Contractors who clear road banks, power-line strips and firebreaks have to cut scrub on slopes where no driver should sit. They need a remote-controlled tracked forestry mulcher, worked by an operator who stands clear of thrown wood.

It travels by trailer and works several hours a day in rain, mud, dust and chaff, from -10 to 35 °C. Leaning stems must be pushed away from the machine before they are cut. Loss of the radio link, or a stop at the machine, must stop every drive. Daily fluid checks must need no tools. Winching and lashing use 4.75 t bow shackles.

| Need | Target or limit |
|---|---|
| Yearly volume | 80 |
| Works cost, with cutting tool | up to €70,000 |
| Special tooling in total | up to €15,000 |
| Installed power | 55 kW |
| Running time at full power | at least 3 h |
| Cutting width | at least 1,300 mm |
| Stems cut | up to 100 mm |
| Tool carried | 815 kg, raised at least 500 mm clear of the ground |
| Forward push on stems | 10 kN, 1 m or more above ground |
| Slope, in any direction | 50° |
| Travel speed on the level | at least 4.5 km/h |
| Length x width x height, tool on the ground | up to 4,000 x 2,000 x 1,500 mm |
| Mass with tool | up to 4,000 kg |
| Mean ground pressure | up to 60 kPa |
| Clearance under the belly | at least 100 mm |
| Radio range | at least 100 m |
| Electrical supply | 12 V |

# The design

## What a 50° bank asks

I take 3.5 t for the sums. Along a 50° slope it pulls 3,500 x 9.81 x sin 50° = 26 kN, or 13 kN per track. Across the slope, with the rollers' outer edges 797 mm from the middle, the centre of gravity must lie below 797 / tan 50° = 670 mm. So the carrier's heavy parts go low, between the tracks. Any fluids must also stay where they are drawn.

## Choices that set the layout

| Question | Chosen | Rejected, and why |
|---|---|---|
| Energy | Diesel | Battery: 55 kW x 3 h = 165 kWh, about 1,100 kg at 150 Wh/kg; 61 L of fuel weighs 51 kg |
| Engine position | Lengthwise, pumps in line ahead | Crosswise: engine and pumps are nearly 1.4 m long, the hull is 776 mm wide inside |
| Lift | Two arms on one pivot line | Parallel linkage: keeps the head level, but adds joints that carry side load on a slope |
| Rotor drive | Motor inside the head, belt at the side | Motor in line with the rotor: 247 mm of it would stand outside the bearing, among stumps |
| Cutters | Fixed teeth | Swinging flails: kinder to stones, but they fold back on thick stems |
| Structure | Welded plate | Castings: patterns would use up the tooling money at 80 a year |

The crankshaft lies 460 mm above ground and the fuel tank lies under the pumps. The lift arms straddle the pump bay, in a 118 mm gap on each side that takes a 114 mm pivot boss.

## Torque at each axis

| Axis | Needed | Available |
|---|---|---|
| Each track | 13 kN x 0.192 m = 2.5 kN m | 38 cc at 240 bar, 27:1, 80% efficient: 3.1 kN m |
| Lift | 8 kN x 1.49 m = 12 kN m, with the head's weight taken at the rotor | Two 63 mm bores at 180 bar on the shortest lever, 306 mm: 34 kN m |
| Rotor | Set by engine power | 45 cc at 250 bar, 90% efficient, 1.11:1: 180 N m |
| Flap | About 41 kg within 0.2 m: 80 N m | 45/25 cylinder, rod side at 120 bar on 94 mm: 1.2 kN m |

The travel motors switch to 19 cc for the road: 76 rpm x 14 teeth x 86 mm = 5.5 km/h. Spring-applied brakes have to hold the same 2.5 kN m per track; their torque isn't shown and must come from the maker's data.

The power doesn't cover everything at once. The rotor takes 110 L/min x 250 bar / 600 = 46 kW, and a steep climb takes 2 x 39 x 240 / 600 = 31 kW. The operator has to climb slowly while cutting.

## Tracks and their load path

I buy 350 mm rubber tracks. Six rollers a side put 985 mm on the ground, so the mean pressure is 34.3 kN / (2 x 0.35 x 0.985 m²) = 50 kPa. The rollers are rigid, which saves parts but makes the ride hard.

With the head raised, the roughly 2.3 t that the four stub beams carry balances ahead of the front pair, so I put 1.3 times it there. At 2.5 g each front beam then takes 37 kN at 285 mm, or 10.5 kN m. A 100 x 100 x 8 box has about 73 cm³, giving 144 MPa. Knees and 30 mm cross members carry that moment under the hull, so the 12 mm side plates needn't take it alone. Ramps lead stumps past these members.

A grease cylinder sets track sag. Its recoil spring is held on a rod, so it yields only when a stone forces the idler back.

## A rotor that bites and doesn't shake

Forty-two teeth, each 50 mm wide, stand at 34.8 mm pitch, so neighbours overlap by 15 mm. At 2,200 rpm and 205 mm radius they run at 47 m/s. They pass about 8 mm from the counter-cutters.

I assume a 15 kN shock on one tooth. At the screw's section the holder sees 15,000 x 40 / 6,700 = 90 MPa, about a quarter of S355's yield. Fatigue at the counterbore and in the weld is still to be worked out. Each tooth has two cutting edges and one screw, so it is turned round on site.

Three helices, 120° apart, balance one another. Six welded weights of 0.6 kg correct the rest, with the rotor complete and in its own bearings.

The head hooks over the tool plate. A wedge centres it and four M20 bolts lock it. The push bar is an 80 x 80 x 5 box between legs 1,486 mm apart: 10 kN x 1,486 / 4 over 33 cm³ gives 113 MPa.

## Breathing in chaff, drinking on a slope

Air passes through the rear cage, then through a screen of ten windows with 3 mm mesh, 0.15 m² open. The fan reverses to blow chaff off. At an assumed 1.5 m³/s, 60 kW of heat warms the air by about 35 K. The engine draws its air ahead of the coolers.

The fuel tank has a pick-up near each corner, with a foot valve that shuts in air. The oil tank has four breathers whose floats shut under oil, so that on a slope it breathes without leaking.

## Making 80 a year

| Pieces | Material | Process and what it asks |
|---|---|---|
| Hull, track frames, lift frame, head housing, rotor drum | S355 | Laser, saw, press brake, welding; lift bosses and drum discs bored in line afterwards, because welding pulls them |
| Doors, hood, nose | DC01, 2 mm | Laser, press brake; open edges brushed by 0.3 mm for hands |
| Roll bars | S235 tube, 70 x 40 x 4 | Bent to 150 mm radius |
| Tanks | S235, 3 mm | Laser, bent tub, welded |
| Rollers, pulleys | C45 | Turned |
| Sprockets | C45 | Laser, hardened |
| Pins, rotor stubs | 42CrMo4 | Turned |
| Tooth holders | S355, 40 mm | Plasma-cut, milled seat |
| Teeth | 42CrMo4 | Forged with 8° draft, hardened, ground |
| Skid runners, counter-cutters | Wear steel, 450 HB | Laser; runners bent |

The cost limit decides this table. Only the teeth, 3,360 a year before spares, justify a die. Engine, pumps, motors, cylinders, coolers, tracks, bearings, radio and tilt sensors are bought, on standard flanges where these exist.

## Radio, wires and hoses

The aerial stands outside the steel nose. Two separate stop loops run through the receiver and a button on the cage; either one drops the relays, so the pumps centre and the brakes close.

Facing downhill with the head raised, the machine would tip short of 50°, so the controller has to know slope and lift angle. One tilt sensor stands on the tray over the pumps. A second sits in the head's left side case, on a strap held by the threads that the right wall needs for the motor. The difference between their pitches is the lift angle. Whether the second reads true beside the running rotor is to be tested.

Rotor hoses run in one sleeve through a ring on the push frame, clear of the track and the ground. The flap hoses rise in a free arch with slack for full lift.

## Building and servicing

Once the painted hull has its rear guard, the lift cylinders and lift frame go in, then the track units. The fuel tank follows, because the engine and pumps close the space above it. Coolers, tray, oil tank and electrics come next, then canopy, hoods and cage. The head is built and balanced separately and hooked on last.

Fuel and oil caps stand in openings in the nose roof; the coolant cap is under the right door. A hatch opens the pump bay. Four bolts free the cage, which swings up 70° for cleaning the screen.

## Against the brief

| Target | Verdict |
|---|---|
| 80 a year | Served by laser, brake and welding; in-line boring needs a large boring mill |
| Works cost, tooling | Not costed, so neither limit is shown to be met. Welded plate, standard flanges and a single forging die keep both down, but parts, hours, die and weld jigs have to be added up before release |
| 55 kW, 12 V | Met |
| 3 h | Met: an estimated 57 of the 61 L can be drawn on a steep slope, which at about 15.7 L/h (240 g/kWh) gives 3.6 h |
| Cutting width | Met: 1,476 mm, though each track runs 122 mm outside the cut |
| 100 mm stems | To be tested |
| 815 kg, 500 mm clear | Met: skids about 680 mm up, hanging chains about 635 |
| 10 kN push | Met by the bar, 1.2 m up; whole frame to be tested |
| 50° slope | Missed facing downhill with the head raised: estimated to tip at 44° with the lift only 9° up, and sooner higher up, so it must descend on its skids. Tilt sensors on carrier and head measure slope and lift angle. The machine can't be released until the slope allowed at each lift angle is worked out and its controller, whose program the model lacks, is proven to prevent that pose. Sideways estimate 63° in that pose; full lift to be tested. Facing uphill, the tipping angle has yet to be calculated from the centre of gravity. Track torque suffices; grip, brakes, engine lubrication and fluid pick-up to be tested |
| 4.5 km/h | Met: 5.5 |
| Size | Met: 3,570 x 1,790 x 1,280 mm |
| 4,000 kg | Met: 3,285 kg specified; the piece-by-piece estimate is 3,519, to be weighed |
| 60 kPa | Met: 50 |
| 100 mm clearance | Met: 120 |
| 100 m radio, stopping | To be tested; the rotor has no friction brake, so its run-down time must be settled before release, and a brake added if it coasts too long |
| Cooling at 35 °C, cold start, rain, mud and dust | To be tested |
| Operator clear of thrown wood | Open: throwing trials, flap open and shut, must set the distance to keep |
| Tool-free checks | Met for fuel, hydraulic oil and coolant; the engine's dipstick isn't in the model yet, so its place must be fixed and its reach tested |
| 4.75 t shackles | Four eyes with 32 mm holes; pull to be tested |

Is 50° facing downhill enough for your work if the head has to stay on the ground there?

design.py (build123d, millimetres) builds the pieces and their assembly, and ends with product, the parts list, where each made piece names the folder of its shop programs. Its other words: bodies: what moves as one, the first standing still; joins: how the copies of a body hold; joints: a tree, each at 0 in the pose drawn; stops: copies that meet at the end of a range; loops: pins that close a linkage; couples: gears, screws, belts and cables; rolls: how it runs on the floor; springs: their two ends; cables: drawn only; order: each copy with the way it comes from, and how far; show: about six seconds of the product at work; along: threaded on before the wire is fixed; yearly: how many are made in a year; spec: the ratings, loads, sizes and flows of such a product; drives: what moves each axis; tools: tool points with their payload. Part 1 of 7:

FILE: design.py
"""Radio-controlled tracked forestry mulcher: a 55 kW carrier with a fixed-tooth head.

x points forward from the sprocket axis, y to the left, z up from the ground. Plates are drawn in the view
that they lie in: (x, z) from the side, (y, z) from the front, (x, y) from above. Lift frame and head are
drawn with the skids on the ground, the head from its rotor axis, and stand turned up by LIFT_ANGLE.
"""

from functools import cache
from itertools import product as grid
from math import acos, atan2, cos, degrees, dist, hypot, pi, radians, sin, tan

from build123d import *


# ---------------------------------------------------------------- sizes

RIGHT, LEFT = SIDES = (-1, 1)
UP, DOWN, FORE, AFT = Vector(0, 0, 1), Vector(0, 0, -1), Vector(1, 0, 0), Vector(-1, 0, 0)
CLEAR = {3: 3.4, 4: 4.5, 6: 6.6, 8: 9, 10: 11, 12: 13.5, 14: 15.5, 16: 17.5, 20: 22}  # clearance holes, ISO 273
PITCH = {3: 0.5, 4: 0.7, 6: 1, 8: 1.25, 10: 1.5, 12: 1.75, 14: 2, 16: 2, 20: 2.5, 24: 2, 30: 2}  # M24 and M30 are fine, for hydraulic fittings
PLAY = 0.3  # of a pin or tube in a cut hole
EDGE_BREAK, BEND_STEP = 0.3, 6  # brushed onto the cut edges that a hand meets, but for the steps up to this length at the ends of bends

# Hull
HULL_IN, HULL_T, HULL_OUT = 388, 12, 400
HULL_REAR, HULL_FRONT, FLOOR_Z, FLOOR_T, FLOOR_R = -90, 1430, 150, 8, 20
SHELF_REAR, SHELF_Z, SHELF_T = -305, 400, 8
DECK_X, DECK_Z, DECK_T, BODY_Y = (40, 880), 500, 10, 490
DECK_TOP = DECK_Z + DECK_T
BAY_IN, BAY_REAR, BAY_TOP = 258, 740, 665  # the pump bay between the lift arms
BAY_OUT = BAY_IN + HULL_T
RAIL_X, RAIL_Y, RAIL_Z, RAIL_T = (55, 730), 275, 330, 15  # engine bearers
STUB_X, STUB_Z, STUB_BOX, STUB_FLANGE_T = (560, 1170), 375, 100, 25
STUB_BOLTS = list(grid((-75, 75), (-48, 0, 48)))
CROSS_W, CROSS_T, CROSS_Y, KNEE_X = 160, 30, 500, 28  # cross members under the floor
RAMP_T, RAMP_ANGLE, ARM_NOTCH_X, SUMP_X = 5, 20, 1340, 330
DRAIN_HOLE, DRAIN_GUARD = 56, (160, 22)
EYE_D, EYE_T, REAR_EYE, REAR_EYE_Y, FRONT_EYE_Z, FRONT_EYE_Y = 32, 20, (-175, 345), 295, 230, 235  # for a 4.75 t shackle
PLUG_SCREWS, CHEEK_SCREWS = [(925, 610), (1010, 610)], [(150, 520), (150, 565)]  # they keep threads for accessories clean
LIP_Z, LIP_T = (140, 175), 20
GUARD_T, GUARD_Z, GUARD_BOLTS = 6, (120, 330), list(grid((-105, 105), (205, 255)))
COUPLER_AT, COUPLER_TILT, COUPLER_T = (1610, 665), 20, 15
COUPLER_BACK = {RIGHT: 0, LEFT: 160}  # the rotor's thick hoses turn up behind the path of the head's gussets
COUPLER_SPOTS, COUPLER_THREAD, PIPE_LOOP = [(432, -30), (478, 0), (432, 30)], 30, 88

# Track units: each wheel is (x, z, radius) to the track's inner face
TRACK_Y, TRACK_W, TRACK_T, LUG_H, HORN_H, TRACK_PITCH, TRACK_LINKS = 685, 350, 30, 25, 30, 86, 50
SPROCKET, SPROCKET_TEETH, WHEEL_T = (0, 245, 185), 14, 25
IDLER = (1544, 230, 170)  # where the cords of the track measure 50 pitches
ROLLER_R, ROLLER_HALF, WAIST_R, WAIST_HALF = 70, 112, 30, (44, 62)  # the waist's flanks lead the horns in, and pass the recoil spring by 10
ROLLERS = [(215 + 197 * k, 125, ROLLER_R) for k in range(6)]
CARRIERS = [(1000, 510, ROLLER_R), (285, 480, ROLLER_R)]
FRAME_HALF, FRAME_T, INNER_T, FRAME_TOP, FRAME_END = 123, 12, 20, 300, 1540
FRAME_IN = TRACK_Y - FRAME_HALF - INNER_T
AXLE_D, AXLE_BEARING, COLLAR_T = 29.97, (30, 62, 25), 19  # a slip fit in a sealed 22206, whose inner ring stands still
AXLE_SEAT = AXLE_BEARING[1] - 0.03  # N7, as the outer ring turns
WHEEL_SEAL, WHEEL_GAP, LABYRINTH, LABYRINTH_GAP = (40, 62, 10), 4, (78, 4), 0.7  # the collar's flange runs in a recess of the wheel's face
YOKE_HALF, YOKE_T, YOKE_H, YOKE_X, YOKE_PLAY, RECOIL = 92, 30, 60, (IDLER[0] - 215, IDLER[0] + 40), 0.75, 60
GUIDE_X, GUIDE_T, YOKE_SINK = (1265, FRAME_END), 20, (26, 17)
SPRING_D, SPRING_WIRE, SPRING_L, SPRING_SEAT = 122, 30, 750, 10
ADJUSTER_OUT, ADJUSTER_L, GUIDE_D, RECOIL_ROD = 60, 100, 58, (30, 300)  # with a new track the grease cylinder stands out 60 of its 90
ABUTMENT_T, ABUTMENT_LOW = 30, 202
ABUTMENT_X = YOKE_X[0] - SPRING_SEAT - SPRING_L - ADJUSTER_L - ABUTMENT_T
GREASE_X, GREASE_SLOT = 830, (780, 850)
DRIVE_RIB_X, DRIVE_RIB_Z, DRIVE_RIB_W, DRIVE_RIB_T = (70, 450), (150, 328), 90, 12
HUB_D, HUB_SPIGOT, HUB_PCD, HUB_BOLTS = 200, 190, 230, 8
STONE_X, STONE_Z, STONE_BOLTS = (1278, 1460), (72, 168), [(1302 + 64 * k, 135) for k in range(3)]
RUB_X, RUB_Z, RUB_T, RUB_BOLTS = (900, 1520), (245, 285), 10, [(950, 265), (1470, 265)]
BOX_X, BOX_L, BOX_HEM, BOX_TOP, BOX_BOLT_Z, BOX_BOLTS = 575, 430, 292, 458, 314, (-170, 0, 170)

# Lift
LIFT_PIVOT, LIFT_ANGLE, LIFT_RANGE = (1060, 600), 9, (-16, 23)
LIFT_BASE, LIFT_ROD_PIN, LIFT_PIN_D = (1020, 235), (1512, 255), 40
KEEPER, KEEPER_T, KEEPER_PITCH, KEEPER_DEEP, PIN_END = (90, 30), 8, 60, 6, 20  # a keeper plate after DIN 15058
ARM_Y, ARM_T, ARM_HALF, ARM_TUBE = (BAY_OUT + HULL_IN) // 2, 12, 55, (1680, 340, 100)
BOSS_L, BOSS_D, BUSH_D, BUSH_L = 114, 80, 44, 40
TOOL_X, TOOL_T, TOOL_Z, TOOL_HALF = 1840, 20, (230, 600), 400
TOOL_BOLTS = list(grid((-215, 215), (285, 540)))
ARM_TOP = [(1055, 678), (1500, 345), (TOOL_X, 570)]
WEB_X, WEB_T, WEB_R, WEB_LAND = (1210, 1820), 8, 20, 10
CENTRER_H, CENTRER_ANGLE, CENTRER_PLAY = 50, 35, 0.5
LIFT_RAM = dict(barrel=73, rod=35, length=395, pin=LIFT_PIN_D, base_eye=BOSS_L, rod_eye=82, eye=70, closed=447, stroke=235)  # 63 bore

# Canopy and hoods
HOOP_DEEP, HOOP_WIDE, HOOP_WALL, HOOP_R = 40, 70, 4, 150
REAR_FOOT, REAR_HOOP_H, HOOP_LEAN = (76, 530), 572, 29
FRONT_FOOT, FRONT_HOOP_H = (825, DECK_TOP), 530
REAR_HOOP_BOLTS, FRONT_HOOP_BOLTS, CHEEK_T, BLOCK_T = (28, 78), (145, 195), 8, 30  # the front bolts stand above the track's lugs
SKIN_Y, SKIN_T, SKIN_R, SEAM = 480, 2, 12, 4
SILL_Y, SILL_T, SILL_SCREW = 470, 8, (540, 630)
SILL_VENTS_X, SILL_VENTS_Z, SILL_VENT_W = range(705, 770, 20), (640, 682), 10
WAIST_Z, CREASE_Y, ROOF_Z, ROOF_FALL = 935, 370, 1035, 20
DOOR_END, DOOR_HEM, RIDGE_HALF, RIDGE_T = 508, (876, 823), 30, 10
HOOD_END, PANEL_HEM = 786, ((135, 588), (786, 765))
BOW_X, BOW_T = 498, 10
DOOR_HINGE, DOOR_HINGE_X, DOOR_SWING = (32, ROOF_Z + 6), (-40, 390), 60
HINGE_BOLTS, HINGE_FIXED, HINGE_MOVING = (-22, 22), -18, 22
LATCH_AT, LATCH_HOLE = (130, 898), (56, 34)
PANEL_BOLTS = [(-15, 845), (490, 800), (490, 715), (105, 620)]
HOOD_BOLTS = [(535, 880), (535, 730), (760, 790), (760, 890)]
VENT_W, VENT_PITCH, VENT_LEAN, FINE_VENTS = 11, 22.5, 27, (9, 18)
GRILLE, GRILLE_W, GRILLE_PITCH = (700, 822, 46), 6, 12
HOOD_RIDGE, HOOD_RIDGE_T, HOOD_RIDGE_BOLTS = (8, 266), 3, (35, 240)  # along the hood's roof
STRUT_LUG_X, STRUT_LUG_T, DOOR_STRUT = 470, 10, ((436, 700), (250, 990))
STUD_L, STRUT_OFF = 32, 25.5
NOSE_X, NOSE_Y, NOSE_HEM, NOSE_WAIST, NOSE_ROOF = (866, 1540), (468, 362), (690, 660), (920, 790), (992, 835)
HEAD_SOCKET, AERIAL_AT = (-240, 720), (1300, -150)
NOSE_CREASE, NOSE_BOLT_Z, NOSE_BOLT_IN, NOSE_FRONT_BOLTS = 385, (740, 810), 34, [(-200, 705), (200, 705)]

# Rear cage
CAGE_IN, CAGE_T, CAGE_HINGE, CAGE_HINGE_Y, CAGE_SWING = 452, 8, (-222, 1066), 240, 70
CAGE_TOP, CAGE_FOOT, CAGE_BULGE = (-440, 945), (-360, 345), 45
RIB_Z, RIB_T, RIB_W = (345, 535, 735, 930), 15, 40
BAR_Y, BAR_T, CAGE_TUBE = (-395, -130, 130, 395), 12, (-292, 988, 30)
CAGE_LOCKS, CAGE_PLAY = [(-25, 392), (-75, 392)], 1
EDGE_BOLTS_Z, EDGE_T, CAGE_STRUT = (560, 755, 868), 10, ((-215, 378), (-235, 850))

# Engine bay
CRANK_Z, BELL_X, BELL_D, BELL_PILOT, BELL_PCD = 460, 720, 404, 361.95, 381  # SAE J617 housing 4
SAE_B, SAE_A = (101.6, 146), (82.55, 106.4)  # SAE J744 two-bolt flanges: pilot, bolt distance
PUMP_PLATE_T, TOOL_PUMP_L, TRAVEL_PUMP_L, GEAR_PUMP_L, PUMP_EAR_T, DOWEL_HOLE = 15, 220, 330, 100, 18, 9.97
PORT_Y, SOLENOID_Z, TOOL_SECTIONS, TRAVEL_SECTIONS = 104, 108, [145], [135, 265]
TOOL_PORTS = [(LEFT, -20, 100), (LEFT, -20, 145), (LEFT, -20, 190), (RIGHT, 55, 100), (RIGHT, -55, 170), (RIGHT, 55, 160)]  # side, height and distance from the flange
TRAVEL_PORTS = [(LEFT, 22, 113), (LEFT, 22, 157), (RIGHT, 22, 243), (RIGHT, 22, 287), (RIGHT, 60, 90), (RIGHT, -55, 95), (RIGHT, -55, 170), (LEFT, -55, 170)]
FLYWHEEL_X, COUPLING_D, COUPLING_PCD = BELL_X - 30.2, 241.3, 222.25  # SAE J620 flywheel 7 1/2
MOUNTS, MOUNT_H, FOOT_T = list(grid((120, 680), (-320, 320))), 50, 15
TAIL_X, TAIL_Y, TAIL_Z, TAIL_T, TAIL_MOUNT_H, TAIL_BOLTS = 1335, 125, 560, 6, 40, [(-50, 70), (50, 70)]
SHIELD, SHIELD_X, SHIELD_T = [(130, 680), (130, 728), (252, 728), (252, 885), (120, 885)], (165, 525), 1.5
SHIELD_BOLTS, BOOST_X, BOOST_D = [(x, 695) for x in (200, 345, 490)], 260, 50
COOLER_X, COOLER_Z, COOLER_Y, COOLER_STAY, BOBBIN_H = (-285, -185), (428, 925), 380, (-207, 890), 20
RADIATOR_W, OIL_COOLER_W, COOLER_BOLTS_Y = 430, 330, (-330, -10, 100, 330)
SPIGOTS, SPIGOT_D, SPIGOT_L, BEAD = {RIGHT: [(-200, 458), (-190, 895)], LEFT: [(200, 458), (290, 458)]}, 25, 106, 1  # for hose of 25 bore; 45 stand out of the fan plate
WATER_PORTS = [(SPIGOT_D, (50, -95, 560), (0, -200, 458), 65), (SPIGOT_D, (85, -85, 820), (10, -190, 895), 70), (13, (48, -95, 720), (-15, -250, 720), 45)]  # on the engine: size, root, aim and length
HEADER, HEADER_AT, HEADER_BOLTS, HEADER_CAP_X = (130, 190, 62), (-180, 930), [(-60, 20), (60, 20)], 80
VENT_X, VENT_Z, NIPPLE_D, NIPPLE_L, FILL_AT = -205, 48, 6, 16, (109, -70)
BULKHEAD, INTAKE_AT, INTAKE_D, INTAKE_L, INTAKE_BEND = (325, 1015), (260, 972), 60, 35, (-20, 60)
FAN_Z, FAN_D, FAN_PCD, SHROUD_T, PLENUM, PLENUM_IN = 677, 440, 480, 6, 55, 4
MESH_Y, MESH_Z, MESH_WIRE, MESH_PITCH = 368, (532, 904), 0.6, 3.6
WINDOWS, WINDOW_PITCH, WINDOW_W, WINDOW_Z = 10, 72, 64, (544, 892)
SHROUD_BOLTS, SCREEN_BOLTS = list(grid((-355, 355), (452, 900))), [(-255, 470), (-255, 860)]
TANK_T, TANK_R = 3, 6
FUEL_X, FUEL_Y, FUEL_Z, FUEL_NECK = (750, 1415), 245, (FLOOR_Z + FLOOR_T, 355), (1378, 210, 60)
FUEL_FEET_Y, FOOT_HOLE, BOSS_THREAD = (-150, 150), 32, 24
FUEL_PICKUPS, FUEL_SENDER, FUEL_DRAIN = list(grid((800, 1310), (-195, 195))), (1230, -140), (900, 0)
TRAY_X, TRAY_T, LUG_Y = (BAY_REAR, NOSE_X[1]), 8, 232
TRAY_BOLTS = [(790, LUG_Y), *grid((1165, 1300), (-LUG_Y, LUG_Y))]
TRAY_TOP = BAY_TOP + TRAY_T
HATCH_X, HATCH_Y, HATCH_T, HATCH_LAP, HATCH_BOLTS = (1200, 1390), (-213, 20), 6, 12, [(1205, -240), (1402, -240), (1402, -50)]
BAY_WINDOW = (775, 985), (400, 635)
OIL_X, OIL_Y, OIL_Z, OIL_OUTLETS = (745, 1135), (-335, 150), (TRAY_TOP, 908), [(x, -195) for x in (835, 1035, 1095)]
OIL_VENTS, OIL_FILLER, OIL_SWITCH, OIL_RELIEF, OIL_DRAIN = list(grid((800, 1045), (-295, 110))), (965, -92), (897, -220), (895, -195), (800, -296)
OIL_FILTER, OIL_INLETS, OIL_BOWL, FILTER_EARS = (895, 70), ((34, 90), (22, 45)), (66, 160), [(-41, 41), (41, -41)]  # each inlet's size and direction
OIL_SEAT_T, VENT_BOSS_T, INLET_AT, LEAK_INLET, STEM_L = 10, 10, (62, 20), (965, 760), 55
OIL_FEET = [((880, OIL_Y[1]), 90), ((1060, OIL_Y[1]), 90), ((OIL_X[1], -150), 0)]
STUB_TOP, NECK_Z = 420, (610, 822)
VALVE_AT, VALVE_BOLTS = (1275, 130), list(grid((-75, 75), (-36, 36)))
CONTROL_AT, CONTROL_BOX, CONTROL_BOLTS = (1290, -125), (190, 140, 60), list(grid((-78, 78), (-81, 81)))
GLANDS = [*[(u, LEFT) for u in range(-60, 61, 30)], (0, RIGHT)]  # place along the box, and wall
BOARD_PLUGS = [(-56, 35), (-7, 35), (17, -43), (42, -43), (62, 41), (-48, -47)]
GLAND_THREAD = 16  # M16 x 1.5
RADIO_AT, RADIO_BOLTS = (1465, -110), [(0, -90), (0, 90)]
FUSES_AT, FUSES_BOLTS = (1465, 110), [(0, -70), (0, 70)]
TILT_SENSOR, TILT_BOLTS, TILT_AT, TILT_STRAP = (50, 56, 30), [(0, -36), (0, 36)], (1472, 232), (60, 276, 8)
TILT_SPOTS = [(TILT_AT[0] + v, TILT_AT[1]) for _, v in TILT_BOLTS]  # on the tray it lies lengthwise
BOARD, BOARD_R, BOARD_T, BOARD_Z, BOARD_BOLTS = (160, 110), 3, 1.6, 12, list(grid((-74, 0, 74), (-49, 49)))
SIDE_TRAY_X, SIDE_TRAY_T, SIDE_TRAY_BOLTS, SIDE_TRAY_Y = 250, 6, (-192, 192), (262, 448)
BATTERY, BATTERY_Y, TRAY_BOLT_Y = (315, 175, 190), 350, 405  # EN 50342 case L4
POLES = [(125, 58), (-125, 58)]  # plus, minus
FILTER_BOLTS, FILTER_Y, FILTER_Z, FILTER_STUB = list(grid((-90, 90), (0, 50))), 360, 130, (120, 41)  # the outlet's place and angle
SILENCER, SILENCER_PAD_Z, SILENCER_BOLTS = (640, 845, 160), 740, [(-120, 715), (120, 715)]
OUTLET_Y, TAIL_PIPE_Y = 465, (425, 510)
STOP_AT, KEY_AT, LAMP_AT, BEACON_AT, SOUNDER_AT = (-310, 925), (-370, 910), (-258, 915), (-280, 495), (-320, 415)  # on the cage's left side, behind the track
NOSE_BEACON, PANEL_THREAD, PANEL_STUD = (0, 790), 22, 20  # M22 x 1.5

# Head
ROTOR_X, ROTOR_Z, ROTOR_R, CUT_W, TEETH, HELIX_TEETH, HELIX_TURNS = 2500, 215, 205, 1480, 42, 14, 5
WALL_IN, WALL_T, WALL_OUT, CASE_Y, CASE_T = 755, 15, 770, 883, 5
DRUM_D, DRUM_WALL, DRUM_HALF, DISC_Y, DISC_T = 220, 12, 735, 648, 25
TOOTH_W, TOOTH_H, TOOTH_L, TOOTH_BOLT_R, HOLDER_T, HOLDER_L, HOLDER_TIP, HOLDER_SINK = 50, 80, 32, 165, 40, 50, 194, (26, 18)
WEIGHT_H, WEIGHT_T, WEIGHT_ARC, WEIGHT_SETS = 38, 15, 60, (((2, 0, 1), 55), ((37, 38, 39), 25))  # a set's stations and first angle
DISC_HOLE, DISC_RECESS, DISC_FACE, DISC_JIG_PCD = 45, 10, (156, 2), 176
STUB_PILOT, STUB_PCD, STUB_FLANGE, JOURNAL_Y, ROTOR_BEARING = 60, 118, 20, 736, (60, 110, 34)  # a sealed 22212
FLOAT, SEAL_FLOOR = 3, 47  # the idle bearing's room to each side; the inner seal's depth
HOUSING_D, HOUSING_FLANGE, HOUSING_PCD, SEAL_RING = 170, (230, 12), 200, (72, 95, 10)  # DIN 3760 seal
MOTOR_AT, MOTOR_PLATE_T, MOTOR_BOLTS, MOTOR_SLIDE = (-356, 492), 15, list(grid((-75, -15), (-118, 118))), (45, 25)  # in to fit the belt, out to tension it
JACK_AT, JACK_L = -110, 110  # where the jack screw bears on the motor's plate
PULLEY_Y, PULLEY_W, PULLEY_HUB, ROTOR_PULLEY, MOTOR_PULLEY = 798, 82, 52, (200, 50), (180, 35)  # pitch and bore
GROOVES, GROOVE_PITCH, GROOVE_TOP, GROOVE_DEEP, GROOVE_ANGLE, GROOVE_OVER = 4, 19, 16.3, 18, 38, 3.5  # ISO 4183 section SPB
KEYS = {50: (14, 9, 5.5, 3.8), 35: (10, 8, 5, 3.3)}  # DIN 6885: width, height, depth in shaft and hub
KEY_L, KEY_Y, SHAFT_CAP_T = 40, PULLEY_Y + PULLEY_HUB / 2, 12
SHELL, SHELL_T, SHELL_R = [(-500, 245), (-500, 630), (-270, 630), (-60, 530), (45, 530)], 6, 15
LINER, LINER_T = [(-494, 245), (-255, 245), (-215, 385), (-70, 480), (45, 480)], 8
HEAD_REAR, HEAD_TOP, BROW_X, BROW_T, BROW_Z = -500, 630, 45, 12, (470, 530)
CASE = [(-530, 655), (-300, 655), (155, 265), (155, 85), (105, 42), (-105, 42), (-530, 420)]
CASE_R, CASE_SPLIT, CASE_POSTS = 12, ((-530, 540), (155, 175)), [(-500, 625), (-130, 478), (-505, 455), (-130, 105), (120, 100), (-35, 398)]
SKID, SKID_T, SKID_R, SKID_W = [(-525, 205), (-330, 0), (200, 0), (305, 115), (305, 250), (185, 395)], 8, 40, 112
SKID_BOLTS, SKID_PLATE_T, SKID_CAP_L = [(-410, 185), (-290, 90), (205, 230), (205, 115)], 10, 184
MOUNT_RIBS_Y, MOUNT_RIB_T = (-340, -130, 130, 340), 20
CUTTER_X, CUTTER_L, CUTTER_T, CUTTER_BOLTS = -310, 735, 15, (-285, -95, 95, 285)
CHAIN_AT, CHAIN_ROD, CHAINS, CHAIN_PITCH, CHAIN_LUG_T = (-478, 196), 1420, 30, 46.5, 10
CHAIN_LUG_Y = CHAINS * CHAIN_PITCH / 2
FLAP_HINGE, FLAP_HALF, FLAP_T, FLAP_SWING, FLAP_LUG_Y = (100, 500), 700, 8, 90, 520
FLAP, FLAP_PIN_D, FLAP_LUG_T, FLAP_RIB_T, FLAP_GAP = [(112, 470), (232, 385), (262, 295)], 25, 25, 12, 27
FLAP_BEAM, BEAM_AT = 60, 72
FLAP_BASE, FLAP_ROD_PIN = (-345, 700), (215, 580)
FLAP_RAM = dict(barrel=55, rod=25, length=335, pin=FLAP_PIN_D, base_eye=25, rod_eye=25, eye=50, closed=374, stroke=200)  # 45 bore
HUMP, HUMP_HALF, HUMP_T = [(-504, 545), (-504, 665), (-315, 802), (-150, 780)], 90, 4
STRIP_PITCH = 100  # of the screws in a nut strip
HUMP_BOLTS = [(y, 575) for y in (-STRIP_PITCH / 2, STRIP_PITCH / 2)]
COWL, COWL_Y, COWL_T = [(-478, 633), (-430, 633), (-365, 712), (-265, 712), (-205, 612)], (-655, -200), 3
COWL_STRIPS, COWL_WINDOW, COWL_SCREW = [(-462, -575), (-462, -280)], ((-410, -300), (-625, -415)), (40, -375)  # the last along the cowl's slope, and across
COWL_BOLTS = [(x, y + u) for x, y in COWL_STRIPS for u in (-STRIP_PITCH / 2, STRIP_PITCH / 2)]
HOSE_Y, HOSE_Z, CABLE_AT, GUSSET_Z = (-425, -390), 562, (-440, 450), (400, 520)
LEG_Y, LEG_T, LEG_PIVOT, PROP_FOOT, PROP_TOP, PROP_BOX = 743, 12, (95, 440), (-325, 690), (8, 1215), 50
REST, REST_W = [(-40, 530), (-40, 685), (45, 685), (45, 530)], 75
CROSSBAR, CROSSBAR_BOX, HORN, HORN_BOX, HORN_ROOT = (90, 1205), 80, (520, 1220), 40, 380
RING, RING_ROD, RING_R, RING_BOLTS = [(-5, 1158), (-335, 1215), (-350, 1050), (-190, 1010), (-5, 1112)], 20, 60, [(28, 1112), (28, 1148)]

S355, S235, DC01, C45 = "structural steel S355", "mild steel S235", "steel DC01", "steel C45"
ALLOY, WEAR, STAINLESS = "alloy steel 42CrMo4", "wear steel 450 HB", "stainless steel 304"
YELLOW, BLACK, GREY, ZINC, OILED = "#f0c008 paint", "#222326 paint", "#4a4b52 paint", "zinc steel", "blackened steel"

# ---------------------------------------------------------------- drawing helpers

PIECES = {}


def title(function):
    return function.__name__[5:].replace("_", " ").capitalize()


def made(material, finish=BLACK, **more):
    """Lists a piece that the shop makes."""
    def listed(function):
        PIECES[title(function)] = dict(folder=function.__name__[5:], material=material, finish=finish, **more)
        return cache(function)
    return listed


def bought(what, finish, grams, material="steel", **more):
    """Lists a piece that is sold as a unit."""
    def listed(function):
        PIECES[title(function)] = dict(bought=what, finish=finish, grams=grams, material=material, **more)
        return cache(function)
    return listed


def thread(d, mouths, way, depth, male=False, pitch=None):
    """Threads that start at each of the mouths and run that way."""
    return [{"male": male, "d": d, "pitch": pitch or PITCH[d], "from": list(p), "to": list(Vector(p) + Vector(way) * depth)} for p in mouths]


def polar(r, angle, centre=(0, 0)):
    return centre[0] + r * cos(radians(angle)), centre[1] + r * sin(radians(angle))


def circle_of(count, d, start=0, centre=(0, 0)):
    return [polar(d / 2, start + 360 * k / count, centre) for k in range(count)]


def bearing_of(a, b):
    return degrees(atan2(b[1] - a[1], b[0] - a[0]))


def between(a, b, u):
    """The second coordinate of the line through a and b where the first is u."""
    return a[1] + (b[1] - a[1]) * (u - a[0]) / (b[0] - a[0])


def beside(line, by):
    """An open line of corners, moved to its left."""
    ways = [bearing_of(a, b) for a, b in zip(line, line[1:])]
    turns = [((b - a + 180) % 360 - 180) / 2 for a, b in zip(ways[:1] + ways, ways + ways[-1:])]
    return [polar(by / cos(radians(t)), w + t + 90, p) for p, w, t in zip(line, ways[:1] + ways, turns)]


def outline(*corners):
    """A face through corners (u, v), or (u, v, radius) where they are rounded."""
    if sum(a[0] * b[1] - b[0] * a[1] for a, b in zip(corners, corners[1:] + corners[:1])) < 0:
        corners = corners[::-1]
    points, runs = [Vector(c[0], c[1]) for c in corners], []
    for k, (p, corner) in enumerate(zip(points, corners)):
        a, b = (points[k - 1] - p).normalized(), (points[(k + 1) % len(points)] - p).normalized()
        r, half = corner[2] if len(corner) > 2 else 0, acos(max(-1, a.dot(b))) / 2
        runs.append((p + a * r / tan(half), p + (a + b).normalized() * r * (1 / sin(half) - 1), p + b * r / tan(half)) if r else (p,))
    edges = []
    for run, following in zip(runs, runs[1:] + runs[:1]):
        edges += [Edge.make_three_point_arc(*run)] if len(run) == 3 else []
        edges += [Edge.make_line(run[-1], following[0])] if (run[-1] - following[0]).length > 1e-6 else []
    return Face(Wire(edges))


def oblong(u, v, r=0):
    """A rectangle over the ranges u and v."""
    return outline((u[0], v[0], r), (u[1], v[0], r), (u[1], v[1], r), (u[0], v[1], r))


def hexagon(flats):
    return outline(*circle_of(6, flats / cos(pi / 6)))


def span(half, centre=0):
    return centre - half, centre + half


def spread(centre, spots):
    return [(centre[0] + u, centre[1] + v) for u, v in spots]


def holes(d, spots):
    """Round holes in the open sketch."""
    with Locations(*spots):
        Circle(d / 2, mode=Mode.SUBTRACT)


def slot(a, b, width):
    """A slot between the centres a and b."""
    way = bearing_of(a, b)
    return outline(*[(*polar(width / 2 ** 0.5, way + turn, p), width / 2) for p, turn in ((b, -45), (b, 45), (a, 135), (a, 225))])


def vents(top, bottom, first, count, width=VENT_W, pitch=VENT_PITCH, lean=VENT_LEAN):
    """A row of leaning slots between the lines top and bottom; first is where the first one meets top."""
    row, run = [], tan(radians(lean))
    rise = (bottom[1][1] - bottom[0][1]) / (bottom[1][0] - bottom[0][0])
    for k in range(count):
        u = first + k * pitch
        v = between(*top, u)
        drop = (v - between(*bottom, u)) / (1 + rise * run)
        row.append(slot((u, v), (u + drop * run, v - drop), width))
    return row


def half_section(*corners):
    """The (radius, height) outline of a round piece about z."""
    return Plane.XZ * outline(*corners)


def block(x, y, z, r=0, mode=Mode.ADD):
    """A block over three ranges in the open part, its upright edges rounded by r."""
    extrude(Plane.XY.offset(z[0]) * oblong(x, y, r), z[1] - z[0], dir=UP, mode=mode)


def rod(d, start, way, length, mode=Mode.ADD):
    """A cylinder in the open part."""
    add(Solid.make_cylinder(d / 2, length, Plane(origin=start, z_dir=way)), mode=mode)


def bore(d, mouths, way, depth):
    """Holes in the open part, from each mouth that way."""
    add([Solid.make_cylinder(d / 2, depth, Plane(origin=p, z_dir=way)) for p in mouths], mode=Mode.SUBTRACT)


def pierce(faces, plane, depth):
    """Cuts faces drawn in the plane through the open part, depth to either side."""
    add([Solid.extrude(plane.offset(-depth) * f, plane.z_dir * 2 * depth) for f in faces], mode=Mode.SUBTRACT)


def break_edges(part, t, size, where=lambda point: True):
    """Chamfers the cut edges of the open part, a sheet of thickness t, on both its sides; size 0 leaves them as the laser cuts them."""
    normals = {}
    for face in part.faces():
        for edge in face.edges():
            if edge.geom_type != GeomType.LINE or edge.length > max(t, BEND_STEP) + 0.01:
                normals.setdefault(edge, []).append(face.normal_at(edge @ 0.5))
    if size:
        chamfer([edge for edge, pair in normals.items() if abs(pair[0].dot(pair[-1])) < 0.5 and where(edge @ 0.5)], size)


def box_section(w, h, wall):
    """A hollow section to EN 10219."""
    return oblong(span(w / 2), span(h / 2), 2 * wall) - oblong(span(w / 2 - wall), span(h / 2 - wall), wall)


def folded(panels, t, r):
    """Sheet of thickness t behind flat panels (corners counterclockwise from outside), bent with inside radius r where two share an edge."""
    panels = [[Vector(p) for p in panel] for panel in panels]
    normals = [sum((a.cross(b) for a, b in zip(p, p[1:] + p[:1])), Vector()).normalized() for p in panels]
    sides = [(k, a, b) for k, p in enumerate(panels) for a, b in zip(p, p[1:] + p[:1])]
    folds = [(i, j, a, b) for i, a, b in sides for j, c, d in sides if i < j and (a - d).length + (b - c).length < 1e-6]
    bends = []
    for i, j, a, b in folds:
        along = (b - a).normalized()
        inward = {i: normals[i].cross(along), j: along.cross(normals[j])}
        angle, outside = acos(normals[i].dot(normals[j])), inward[j].dot(normals[i]) < 0
        setback = (r + t * outside) * tan(angle / 2)
        for k in (i, j):
            ring = [(p, (p - a).dot(inward[k]) - setback) for p in panels[k]]
            panels[k] = [q for (p, u), (n, v) in zip(ring, ring[1:] + ring[:1]) for q in [p] * (u >= 0) + [p + (n - p) * (u / (u - v) if u != v else 0)] * (u * v < 0)]
        bends.append((i, j, a, along, inward, angle, outside, setback))
    solids = [Solid.extrude(Face(Wire.make_polygon(p)), n * -t) for p, n in zip(panels, normals)]
    for i, j, a, along, inward, angle, outside, setback in bends:
        ends = [[(p - a).dot(along) for p in panels[k] if abs((p - a).dot(inward[k]) - setback) < 1e-6] for k in (i, j)]
        p, q = (a + inward[i] * setback + along * u for u in (max(map(min, ends)), min(map(max, ends))))
        edge = Face(Wire.make_polygon([p, q, q - normals[i] * t, p - normals[i] * t]))
        axis = Axis(p - normals[i] * (r + t) if outside else p + normals[i] * r, along if outside else -along)
        solids.append(Solid.revolve(edge, degrees(angle), axis))
    return solids[0].fuse(*solids[1:], tol=1e-4).clean().solid()


def bent(section, y, t, r):
    """A strip over the range y, bent to the (x, z) section, with its thickness to the right of that line."""
    return folded([[(a[0], y[0], a[1]), (b[0], y[0], b[1]), (b[0], y[1], b[1]), (a[0], y[1], a[1])] for a, b in zip(section, section[1:])], t, r)


def bent_path(corners, r):
    """The centre line of a bent rod or tube in the (x, z) plane."""
    with BuildLine(Plane.XZ) as path:
        FilletPolyline(*corners, radius=r)
    return path.wire()


def wrap(wheels, grow=0):
    """A band round the wheels, counterclockwise: its straights as (start, end, direction of the outward normal)."""
    runs = []
    for a, b in zip(wheels, wheels[1:] + wheels[:1]):
        normal = bearing_of(a, b) - degrees(acos((a[2] - b[2]) / dist(a[:2], b[:2])))
        runs.append((polar(a[2] + grow, normal, a), polar(b[2] + grow, normal, b), normal))
    return runs


def loop(wheels, grow=0):
    """The closed line of that band."""
    runs, edges = wrap(wheels, grow), []
    for wheel, before, (start, end, normal) in zip(wheels, runs[-1:] + runs, runs):
        middle = polar(wheel[2] + grow, before[2] + (normal - before[2]) % 360 / 2, wheel)
        edges += [Edge.make_three_point_arc(before[1], middle, start), Edge.make_line(start, end)]
    return Wire(edges)


def out(side):
    return Vector(0, side, 0)


def at_side(side, y, spot):
    """The point at (x, z) = spot, y from the middle on that side."""
    return Vector(spot[0], side * y, spot[1])


def facing(point, way, x=None):
    """Puts a piece's origin at the point, its z that way."""
    return Location(Plane(origin=point, z_dir=way, x_dir=x or (FORE if abs(Vector(way).X) < 0.5 else out(LEFT))))


def upright(side, y, t, spot=(0, 0)):
    """Puts a plate drawn in (x, z) between y and y + t on that side."""
    return facing(at_side(side, y + t * (side == LEFT), spot), out(RIGHT))


def athwart(x, y=0, z=0):
    """Puts a plate drawn in (y, z) ahead of x."""
    return facing((x, y, z), FORE)


def about(spot, angle):
    """A turn about the cross axis at (x, z) = spot that lifts what lies ahead of it."""
    return Pos(spot[0], 0, spot[1]) * Rot(0, -angle, 0) * Pos(-spot[0], 0, -spot[1])


def moved(place, point):
    return (place * Pos(Vector(point))).position


def hoop_front(z):
    """x of the rear roll bar's front face at that height."""
    return REAR_FOOT[0] + HOOP_WIDE / 2 / cos(radians(HOOP_LEAN)) - (z - REAR_FOOT[1]) * tan(radians(HOOP_LEAN))


def hoop_back(z):
    return hoop_front(z) - HOOP_WIDE / cos(radians(HOOP_LEAN))


def on_hoop(along, across=0):
    """(x, z) of a point along the rear roll bar's leg."""
    return polar(across, HOOP_LEAN, polar(along, 90 + HOOP_LEAN, REAR_FOOT))


LIFTED = about(LIFT_PIVOT, LIFT_ANGLE)
HEAD = LIFTED * Pos(ROTOR_X, 0, 0)
ROTOR = (0, ROTOR_Z)
BELT_ANGLE = bearing_of(ROTOR, MOTOR_AT)
KEEPER_AT, KEEPER_BOLTS = polar(LIFT_PIN_D / 2 - KEEPER_DEEP + KEEPER[1] / 2 + PLAY, 90, LIFT_BASE), [(u, 0) for u in span(KEEPER_PITCH / 2)]
TRACK_WHEELS = [SPROCKET, ROLLERS[0], ROLLERS[-1], IDLER, *CARRIERS]

# ---------------------------------------------------------------- hull


@made(S355)
def make_hull_side():
    with BuildPart() as part:
        with BuildSketch():
            add(outline((HULL_REAR, FLOOR_Z, FLOOR_R + FLOOR_T), (HULL_FRONT, FLOOR_Z), (HULL_FRONT, NOSE_HEM[1] - 15, 20), (1130, BAY_TOP - 2), (DECK_X[1] + 20, BAY_TOP - 2, 20), (DECK_X[1], DECK_Z),
                        (HULL_REAR, DECK_Z, 20), (HULL_REAR, SHELF_Z), (SHELF_REAR, SHELF_Z), (SHELF_REAR, SHELF_Z - 30, 10), (HULL_REAR, SHELF_Z - 65)))
            holes(LIFT_PIN_D + PLAY, [LIFT_PIVOT, LIFT_BASE])
            holes(110, [(SPROCKET[0] + 10, SPROCKET[1] + 5)])  # travel hoses
            add(slot((885, 450), (950, 450), 80), mode=Mode.SUBTRACT)  # lines to the couplings
            holes(8, [CAGE_STRUT[0]])
            holes(10, PLUG_SCREWS + spread(KEEPER_AT, KEEPER_BOLTS))
        extrude(amount=HULL_T)
    return part.part


@made(S355)
def make_hull_floor():
    with BuildPart() as part:
        add(bent([(HULL_FRONT, FLOOR_Z), (HULL_REAR, FLOOR_Z), (HULL_REAR, SHELF_Z)], span(HULL_IN), FLOOR_T, FLOOR_R))
        bore(CLEAR[16], [(HULL_REAR, y, z) for y, z in GUARD_BOLTS], FORE, FLOOR_T)
        bore(70, [(SUMP_X, 0, FLOOR_Z)], UP, FLOOR_T)  # under the sump's drain plug
        bore(DRAIN_HOLE, [(*FUEL_DRAIN, FLOOR_Z)], UP, FLOOR_T)
        bore(BOSS_THREAD, [(*OIL_DRAIN, FLOOR_Z)], UP, FLOOR_T)
        pierce([oblong((ARM_NOTCH_X, HULL_FRONT + 1), (s * BAY_OUT, s * (HULL_IN + 1))) for s in SIDES], Plane.XY.offset(FLOOR_Z), 10)  # for the lowered arms
        bore(8, [(FUEL_X[0] - FOOT_HOLE, y, FLOOR_Z) for y in FUEL_FEET_Y], UP, FLOOR_T)
    return part.part


@made(S355)
def make_bay_wall():
    with BuildPart() as part:
        with BuildSketch():
            add(oblong((BAY_REAR, HULL_FRONT - FLOOR_T), (FLOOR_Z + FLOOR_T, BAY_TOP)))
            holes(LIFT_PIN_D + PLAY, [LIFT_PIVOT, LIFT_BASE])
            add(oblong(*BAY_WINDOW, 50), mode=Mode.SUBTRACT)  # for hoses, and for a hand to the tool pump and the rear stems
        extrude(amount=HULL_T)
    return part.part


@made(S355)
def make_bow_plate():
    with BuildPart() as part:
        with BuildSketch():
            add(oblong(span(BAY_OUT), (FLOOR_Z + FLOOR_T, BAY_TOP)))
            holes(8, [(y, FUEL_Z[1] + TANK_T + FOOT_HOLE) for y in FUEL_FEET_Y])
        extrude(amount=FLOOR_T)
    return part.part


@made(S355)
def make_cooler_shelf():
    with BuildPart() as part:
        with BuildSketch():
            add(oblong((SHELF_REAR, HULL_REAR), span(HULL_OUT)))
            holes(CLEAR[8], [(sum(COOLER_X) / 2, y) for y in COOLER_BOLTS_Y])
        extrude(amount=SHELF_T)
    return part.part


@made(S355)
def make_cooler_stay():
    """Holds the top of the cooling pack fore and aft"""
    x, z = COOLER_STAY
    with BuildPart() as part:
        with BuildSketch():
            add(outline((HULL_REAR + 5, DECK_Z - 75, 8), (HULL_REAR + 85, DECK_Z - 75, 8), (HULL_REAR + 85, DECK_Z, 40), (x + 16, z + 24, 20), (x - 32, z + 24, 20), (HULL_REAR + 5, DECK_Z, 40)))
            holes(CLEAR[8], [COOLER_STAY])
        extrude(amount=SHELF_T)
    return part.part


@made(S355)
def make_deck():
    with BuildPart() as part:
        with BuildSketch():
            add(oblong(DECK_X, (HULL_IN, BODY_Y)))
            holes(10, [(SIDE_TRAY_X + u, TRAY_BOLT_Y) for u in SIDE_TRAY_BOLTS])
        extrude(amount=DECK_T)
    return part.part


@made(S355)
def make_engine_bearer():
    with BuildPart() as part:
        with BuildSketch():
            add(outline((RAIL_X[0], HULL_IN), (RAIL_X[0], RAIL_Y, 30), (RAIL_X[1], RAIL_Y, 30), (RAIL_X[1], HULL_IN)))
            holes(12, [m for m in MOUNTS if m[1] > 0])
        extrude(amount=RAIL_T)
    return part.part


@made(S355)
def make_bay_lug():
    """Carries the tray on a bay wall."""
    with BuildPart() as part:
        with BuildSketch():
            add(outline((-25, BAY_IN - LUG_Y), (-25, -18, 12), (25, -18, 12), (25, BAY_IN - LUG_Y)))
            holes(10, [(0, 0)])
        extrude(amount=12)
    return part.part


@made(S355)
def make_stub_beam():
    with BuildPart() as part:
        extrude(box_section(STUB_BOX, STUB_BOX, 8), FRAME_IN - STUB_FLANGE_T - HULL_OUT, dir=UP)
    return part.part


@made(S355)
def make_cross_member():
    with BuildPart() as part:
        with BuildSketch():
            RectangleRounded(CROSS_W, 2 * CROSS_Y, 40)
        extrude(amount=CROSS_T)
    return part.part


RAMP_L = (CROSS_T - RAMP_T * cos(radians(RAMP_ANGLE))) / sin(radians(RAMP_ANGLE))


@made(S355)
def make_belly_ramp():
    """Leads a stump under a cross member"""
    with BuildPart() as part:
        block((0, RAMP_L), span(HULL_IN), (0, RAMP_T))
    return part.part


@made(S355)
def make_drain_guard():
    """Welded under the floor round a tank's drain, which lies 8 or more inside it; its cone leads a stump past"""
    r, (d, high) = DRAIN_HOLE / 2, DRAIN_GUARD
    with BuildPart() as part:
        revolve(half_section((r, 0), (d / 2, 0), (d / 2, 7), (r + 8, high), (r, high)), Axis.Z)
    return part.part


@made(S355)
def make_rear_tow_eye():
    """For winching and lashing"""
    x, z = REAR_EYE
    with BuildPart() as part:
        with BuildSketch():
            add(outline((HULL_REAR, SHELF_Z), (x - 60, SHELF_Z), (x - 34, z - 36, 34), (x + 30, z - 36, 34), (HULL_REAR - 25, GUARD_Z[1] + 5, 15), (HULL_REAR, GUARD_Z[1] + 5)))
            holes(EYE_D, [REAR_EYE])
        extrude(amount=EYE_T)
    return part.part


EYE_REACH = 50


@made(S355)
def make_front_tow_eye():
    """For winching and lashing"""
    return lug(EYE_D, 60, EYE_REACH, 36, EYE_T)


@made(S355)
def make_pump_lug():
    """On the bow plate, under a mount of the pumps' tail"""
    with BuildPart() as part:
        with BuildSketch():
            add(outline((-28, -28, 20), (HULL_FRONT - FLOOR_T - TAIL_X, -28), (HULL_FRONT - FLOOR_T - TAIL_X, 28), (-28, 28, 20)))
            holes(10, [(0, 0)])
        extrude(amount=HULL_T)
    return part.part


@made(S355)
def make_knee():
    """From a stub beam down to its cross member"""
    top = STUB_Z - STUB_BOX / 2 - FLOOR_Z
    with BuildPart() as part:
        with BuildSketch():
            add(outline((0, 0), (CROSS_Y - HULL_OUT - 6, 0), (FRAME_IN - STUB_FLANGE_T - HULL_OUT - 8, top), (0, top)))
        extrude(amount=HULL_T)
    return part.part


@made(S355)
def make_lock_post():
    """The cage's side is bolted to it when shut."""
    high = CAGE_IN - CAGE_PLAY - HULL_OUT
    with BuildPart() as part:
        revolve(half_section((0, 0), (13, 0), (14, 1), (14, high - 2), (12, high), (6, high), (6, high - 26), (0, high - 26)), Axis.Z)
    return part.part


@made(S355)
def make_stub_flange():
    with BuildPart() as part:
        with BuildSketch():
            RectangleRounded(200, 150, 15)
            holes(16, STUB_BOLTS)
            holes(40, [(0, 0)])
        extrude(amount=STUB_FLANGE_T)
    return part.part


@made(S355)
def make_rear_cheek():
    with BuildPart() as part:
        with BuildSketch():
            add(outline((DECK_X[0], DECK_Z - 15, 8), (190, DECK_Z - 15, 15), (170, 585, 20), (50, 632, 15), (5, 605, 15)))
            holes(CLEAR[12], [on_hoop(u) for u in REAR_HOOP_BOLTS])
            holes(10, CHEEK_SCREWS)
        extrude(amount=CHEEK_T)
    return part.part


@made(S355)
def make_front_cheek():
    top = FRONT_FOOT[1] + FRONT_HOOP_BOLTS[1] + 30
    with BuildPart() as part:
        with BuildSketch():
            add(outline((FRONT_FOOT[0] - 75, DECK_Z - 15, 8), (DECK_X[1], DECK_Z - 15, 8), (FRONT_FOOT[0] + 30, top, 20), (FRONT_FOOT[0] - 30, top, 20)))
            holes(CLEAR[12], [(FRONT_FOOT[0], FRONT_FOOT[1] + u) for u in FRONT_HOOP_BOLTS])
        extrude(amount=CHEEK_T)
    return part.part


@made(S355)
def make_coupler_arm():
    with BuildPart() as part:
        with BuildSketch():
            add(outline((1320, 560, 15), (HULL_FRONT + 10, 560), polar(-50, 90 + COUPLER_TILT, COUPLER_AT), polar(-20, 90 + COUPLER_TILT, COUPLER_AT), (HULL_FRONT + 10, 635), (1320, 635, 15)))
        extrude(amount=10)
    return part.part


@made(S355)
def make_coupler_plate():
    with BuildPart() as part:
        with BuildSketch():
            add(oblong((HULL_OUT, 506), span(58), 6))
            holes(COUPLER_THREAD, COUPLER_SPOTS)
        extrude(amount=COUPLER_T)
    return part.part


@made(S355)
def make_rear_guard():
    with BuildPart() as part:
        add(bent([(40, FLOOR_Z - 10), (HULL_REAR - GUARD_T, GUARD_Z[0]), (HULL_REAR - GUARD_T, GUARD_Z[1])], span(HULL_OUT), GUARD_T, SHELL_R))
        bore(CLEAR[16], [(HULL_REAR, y, z) for y, z in GUARD_BOLTS], AFT, GUARD_T)
    return part.part


@made(S355)
def make_guard_lip():
    with BuildPart() as part:
        with BuildSketch():
            add(oblong(span(HULL_IN), LIP_Z, 6))
        extrude(amount=LIP_T)
    return part.part


# ---------------------------------------------------------------- track units


@made(S355)
def make_inner_frame_plate():
    with BuildPart() as part:
        with BuildSketch():
            add(outline((-140, 110, 110), (150, 88), (1440, 88, 40), (FRAME_END, 160), (FRAME_END, FRAME_TOP + 8), (1400, FRAME_TOP + 8, 40), (1280, 455, 20), (1090, 455, 30),
                        (1040, 555, 35), (245, 525, 35), (140, 388, 60), (-140, 385, 110)))
            holes(HUB_SPIGOT + PLAY, [SPROCKET[:2]])
            holes(CLEAR[12], circle_of(HUB_BOLTS, HUB_PCD, 22.5, SPROCKET))
            holes(CLEAR[16], [w[:2] for w in ROLLERS + CARRIERS] + [(x + u, STUB_Z + v) for x in STUB_X for u, v in STUB_BOLTS])
            add(oblong((700, 930), (325, 470), 40), mode=Mode.SUBTRACT)  # lets mud out
            holes(60, [LIFT_BASE])  # to draw the lift cylinder's pin
        extrude(amount=INNER_T)
    return part.part


@made(S355)
def make_drive_rib():
    """Two of them make a channel of the plate that carries the travel drive: 80 MPa under the track's 5.8 kN m"""
    (x0, x1), edge = DRIVE_RIB_X, FRAME_IN - DRIVE_RIB_W
    with BuildPart() as part:
        with BuildSketch():
            add(outline((x0, FRAME_IN), (x0, FRAME_IN - 50, 10), (x0 + 40, edge, 20), (x1 - 150, edge, 40), (x1, FRAME_IN - 15), (x1, FRAME_IN)))
        extrude(amount=DRIVE_RIB_T)
    return part.part

@made(S355)
def make_outer_frame_plate():
    top, (front, rear) = FRAME_TOP + 8, CARRIERS
    with BuildPart() as part:
        with BuildSketch():
            add(outline((165, 88, 20), (1440, 88, 40), (FRAME_END, 160), (FRAME_END, top), (front[0] + 140, top, 20), (front[0] + 125, 420, 40), (front[0] + 36, front[1] + 38, 34), (front[0] - 36, front[1] + 38, 34),
                        (front[0] - 60, top, 20), (800, top), (790, 335, 8), (330, 335, 8), (330, rear[1] + 42, 40), (rear[0] - 45, rear[1] + 42, 40), (165, 400, 20), (235, 245, 180)))
            holes(CLEAR[16], [w[:2] for w in ROLLERS + CARRIERS])
            holes(CLEAR[12], STONE_BOLTS)
            holes(10, [(BOX_X + u, BOX_BOLT_Z) for u in BOX_BOLTS] + RUB_BOLTS)
            add(slot(*[(x, IDLER[1]) for x in GREASE_SLOT], 44), mode=Mode.SUBTRACT)  # to the tensioner's grease valve
        extrude(amount=FRAME_T)
    return part.part


@made(S355)
def make_stone_guard():
    """Keeps stones out of the track between the last roller and the idler."""
    (x0, x1), (z0, z1) = STONE_X, STONE_Z
    with BuildPart() as part:
        with BuildSketch():
            add(outline((x0, z0, 10), (x1 - 70, z0, 30), (x1, z0 + 35, 10), (x1, z1, 6), (x0, z1, 6)))
            holes(12, STONE_BOLTS)
        extrude(amount=FRAME_T)
    return part.part


@made(S355)
def make_rubbing_strip():
    with BuildPart() as part:
        with BuildSketch():
            add(oblong(RUB_X, RUB_Z, 8))
            holes(CLEAR[10], RUB_BOLTS)
        extrude(amount=RUB_T)
    return part.part


@made(S355)
def make_frame_top():
    with BuildPart() as part:
        with BuildSketch():
            add(oblong((225, FRAME_END), span(FRAME_HALF)))
            add(slot((1320, 0), (FRAME_END, 0), 110), mode=Mode.SUBTRACT)
        extrude(amount=8)
    return part.part


@made(S355)
def make_abutment():
    with BuildPart() as part:
        with BuildSketch():
            add(oblong(span(FRAME_HALF), (ABUTMENT_LOW, FRAME_TOP)))
            holes(CLEAR[16], [(0, IDLER[1])])
        extrude(amount=ABUTMENT_T)
    return part.part


@made(S355)
def make_yoke_guide():
    with BuildPart() as part:
        with BuildSketch():
            add(oblong(GUIDE_X, span(15)))
        extrude(amount=GUIDE_T)
    return part.part


@made(S355)
def make_frame_cover(broken=EDGE_BREAK):
    """Keeps brush out of the hump; drawn with x pointing outward."""
    with BuildPart() as part:
        add(bent([(-215, BOX_TOP), (4, BOX_TOP), (4, BOX_HEM)], span(BOX_L / 2), 4, 8))
        bore(CLEAR[10], [(0, u, BOX_BOLT_Z) for u in BOX_BOLTS], FORE, 4)
        break_edges(part, 4, broken)
    return part.part


def wheel_bore(half_length):
    """Half of a wheel's bore as (radius, height) corners: the seat of bearing and seal, and the labyrinth's recess in its face."""
    seat, floor, face = AXLE_SEAT / 2, half_length - COLLAR_T - AXLE_BEARING[2], half_length - WHEEL_GAP
    recess, step = LABYRINTH[0] / 2, face - LABYRINTH[1]
    return [(20, floor - 2), (seat - 4, floor - 2), (seat - 4, floor), (seat, floor), (seat, step - 1), (seat + 1, step), (recess, step), (recess, face)]


@made(C45)
def make_roller():
    face, r = FRAME_HALF - WHEEL_GAP, ROLLER_R
    half = [*wheel_bore(FRAME_HALF), (45, face), (46, face - 1), (46, ROLLER_HALF), (r - 3, ROLLER_HALF), (r, ROLLER_HALF - 3), (r, WAIST_HALF[1]), (WAIST_R, WAIST_HALF[0])]
    with BuildPart() as part:
        revolve(half_section(*half, *[(a, -b) for a, b in half[::-1]]), Axis.Z)
    return part.part


def axle(half_length):
    """A fixed axle for two 22206 bearings. It ends 0.2 short, so that its M16 bolts clamp collar and inner ring against the shoulder."""
    end, shoulder, r = half_length - 0.2, half_length - COLLAR_T - AXLE_BEARING[2], AXLE_D / 2
    half = [(0, end - 36), (8, end - 36), (8, end), (r - 1, end), (r, end - 1), (r, shoulder), (17.5, shoulder)]
    with BuildPart() as part:
        revolve(half_section(*half, *[(a, -b) for a, b in half[::-1]]), Axis.Z)
    return part.part


@made(C45, OILED)
def make_roller_axle():
    return axle(FRAME_HALF)


@made(ALLOY, OILED)
def make_idler_axle():
    return axle(YOKE_HALF)


@made(S355, ZINC)
def make_bearing_collar():
    """Spaces the inner ring from the frame. The mud seal sits on its sleeve, behind the grease-packed labyrinth of its flange."""
    r, sleeve, flange = AXLE_BEARING[0] / 2 + 0.1, WHEEL_SEAL[0] / 2, LABYRINTH[0] / 2 - LABYRINTH_GAP
    shoulder = COLLAR_T - WHEEL_GAP - LABYRINTH[1] + 1
    with BuildPart() as part:
        revolve(half_section((r, 0), (sleeve - 1, 0), (sleeve, 1), (sleeve, shoulder), (flange, shoulder), (flange, COLLAR_T), (r, COLLAR_T)), Axis.Z)
    return part.part


def ring(inside, outside, width):
    with BuildPart() as part:
        revolve(half_section((inside / 2, 0), (outside / 2, 0), (outside / 2, width), (inside / 2, width)), Axis.Z)
    return part.part


WHEEL_BEARING = "sealed spherical roller bearing BS2-2206-2RS, 30 x 62 x 25"


@bought(WHEEL_BEARING, "steel", 110)
def make_axle_bearing_inner():
    return ring(AXLE_BEARING[0], 40, AXLE_BEARING[2])


@bought(WHEEL_BEARING, "steel", 230)
def make_axle_bearing_outer():
    return ring(40.2, *AXLE_BEARING[1:])


@bought("cassette mud seal 40 x 62 x 10 with four lips on a running sleeve of its own, grease-filled", "black rubber", 55, "rubber NBR")
def make_wheel_seal():
    return ring(WHEEL_SEAL[0] - 0.4, WHEEL_SEAL[1] + 0.3, WHEEL_SEAL[2])  # bore and rim as they are free


@made(S355)
def make_idler_hub():
    end = YOKE_HALF - WHEEL_GAP
    half = [*wheel_bore(YOKE_HALF), (46, end), (48, end - 2)]
    with BuildPart() as part:
        revolve(half_section(*half, (48, -WHEEL_T / 2), (50, -WHEEL_T / 2), (50, 2 - end), *[(a, -b) for a, b in [(48, end)] + half[-3::-1]]), Axis.Z)
    return part.part


@made(S355)
def make_idler_disc():
    with BuildPart() as part:
        with BuildSketch():
            Circle(IDLER[2])
            holes(96 + PLAY, [(0, 0)])
            holes(56, circle_of(6, 216))
        extrude(amount=WHEEL_T)
    return part.part


@made(S355)
def make_yoke_bar():
    with BuildPart() as part:
        block((YOKE_X[0] - IDLER[0], YOKE_X[1] - IDLER[0]), span(YOKE_H / 2), (0, YOKE_T))
        bore(CLEAR[16], [(0, 0, 0)], UP, YOKE_T)
        bore(YOKE_SINK[0], [(0, 0, YOKE_T)], DOWN, YOKE_SINK[1])
    return part.part


@made(S355)
def make_yoke_bridge():
    with BuildPart() as part:
        with BuildSketch():
            RectangleRounded(2 * YOKE_HALF, SPRING_D, 10)
            holes(CLEAR[16], [(0, 0)])
        extrude(amount=YOKE_T)
    return part.part


# In reverse both runs pull on the idler: 32 kN at the drive's rated torque, 43 at its peak. The hot-coiled spring has 21 active coils, 486 N/mm and 838 free length;
# its rod keeps it at 43 kN, so that only a stone moves it and the grease cylinder alone sets the track's sag. It is solid at 675.
# Drained, the cylinder lets the idler 60 back: that gives 117 of slack, where the horns need 90 to pass over it.
TENSIONER = "track tensioner: grease cylinder 50 x 90 and recoil spring 30 x 122 of preset 51CrV4, held at 43 kN on its rod, 60 recoil"


@bought(TENSIONER, BLACK, 11600, threads=thread(16, [(0, 0, 0)], UP, 30))
def make_track_adjuster():
    seat, end = SPRING_D / 2, ADJUSTER_L + SPRING_L - RECOIL
    valve = GREASE_X - ABUTMENT_X - ABUTMENT_T
    with BuildPart() as part:
        revolve(half_section((8, 0), (22, 0), (22, ADJUSTER_OUT), (36, ADJUSTER_OUT), (36, ADJUSTER_L - 12), (seat, ADJUSTER_L - 12), (seat, ADJUSTER_L), (GUIDE_D / 2, ADJUSTER_L), (GUIDE_D / 2, end),
                             (0, end), (0, 30), (8, 30)), Axis.Z)
        bore(RECOIL_ROD[0] + 0.2, [(0, 0, end)], DOWN, RECOIL_ROD[1] + 5)
        rod(12, (30, 0, ADJUSTER_OUT + 14), FORE, seat - 18)  # grease valve on its pipe
        block((seat + 5, seat + 21), span(8), (ADJUSTER_OUT + 6, valve + 10), 3)
        rod(14, (seat + 15, 0, valve), FORE, 16)
    return part.part


@bought(TENSIONER, BLACK, 36100, "spring steel")
def make_recoil_spring():
    return ring(SPRING_D - 2 * SPRING_WIRE, SPRING_D, SPRING_L)


@bought(TENSIONER, BLACK, 2400, threads=thread(16, [(0, 0, SPRING_SEAT)], DOWN, 26))
def make_recoil_rod():
    with BuildPart() as part:
        rod(SPRING_D, (0, 0, 0), UP, SPRING_SEAT)
        rod(RECOIL_ROD[0], (0, 0, 0), DOWN, RECOIL_ROD[1])
        bore(16, [(0, 0, SPRING_SEAT)], DOWN, 26)
    return part.part


TRAVEL_DRIVE = "two-speed hydraulic travel motor 38/19 cc with planetary gearbox 27:1 and spring-applied brake"
HUB_FACE = FRAME_HALF - WHEEL_T / 2  # from the frame's plate to the sprocket


@bought(TRAVEL_DRIVE, BLACK, 27000, threads=thread(12, [(*p, 0) for p in circle_of(HUB_BOLTS, HUB_PCD, 22.5)], UP, 22))
def make_travel_motor():
    with BuildPart() as part:
        revolve(half_section((0, -130), (75, -130), (85, -120), (85, -30), (HUB_SPIGOT / 2, -20), (HUB_SPIGOT / 2, 0), (127, 0), (127, 22), (100, 22), (100, 30), (60, 30), (60, 150), (0, 150)), Axis.Z)
        bore(12, [(*p, 0) for p in circle_of(HUB_BOLTS, HUB_PCD, 22.5)], UP, 22)
        for spot in circle_of(4, 60, 45):
            rod(24, (*spot, -130), DOWN, 12)
    return part.part


@bought(TRAVEL_DRIVE, BLACK, 31000, threads=thread(12, [(*p, HUB_FACE) for p in circle_of(HUB_BOLTS, HUB_PCD)], DOWN, 22))
def make_travel_hub():
    r, end = HUB_D / 2, 282
    with BuildPart() as part:
        revolve(half_section((60.1, 30.5), (r + 2, 30.5), (r + 2, HUB_FACE - 22), (130, HUB_FACE - 22), (130, HUB_FACE), (r, HUB_FACE), (r, end, 8), (r - 18, end), (r - 18, end - 3), (0, end - 3), (0, 150.5), (60.1, 150.5)), Axis.Z)
        bore(12, [(*p, HUB_FACE) for p in circle_of(HUB_BOLTS, HUB_PCD)], DOWN, 22)
        for spot in circle_of(3, 120, 40):  # oil plugs
            rod(22, (*spot, end - 3), UP, 5)
    return part.part
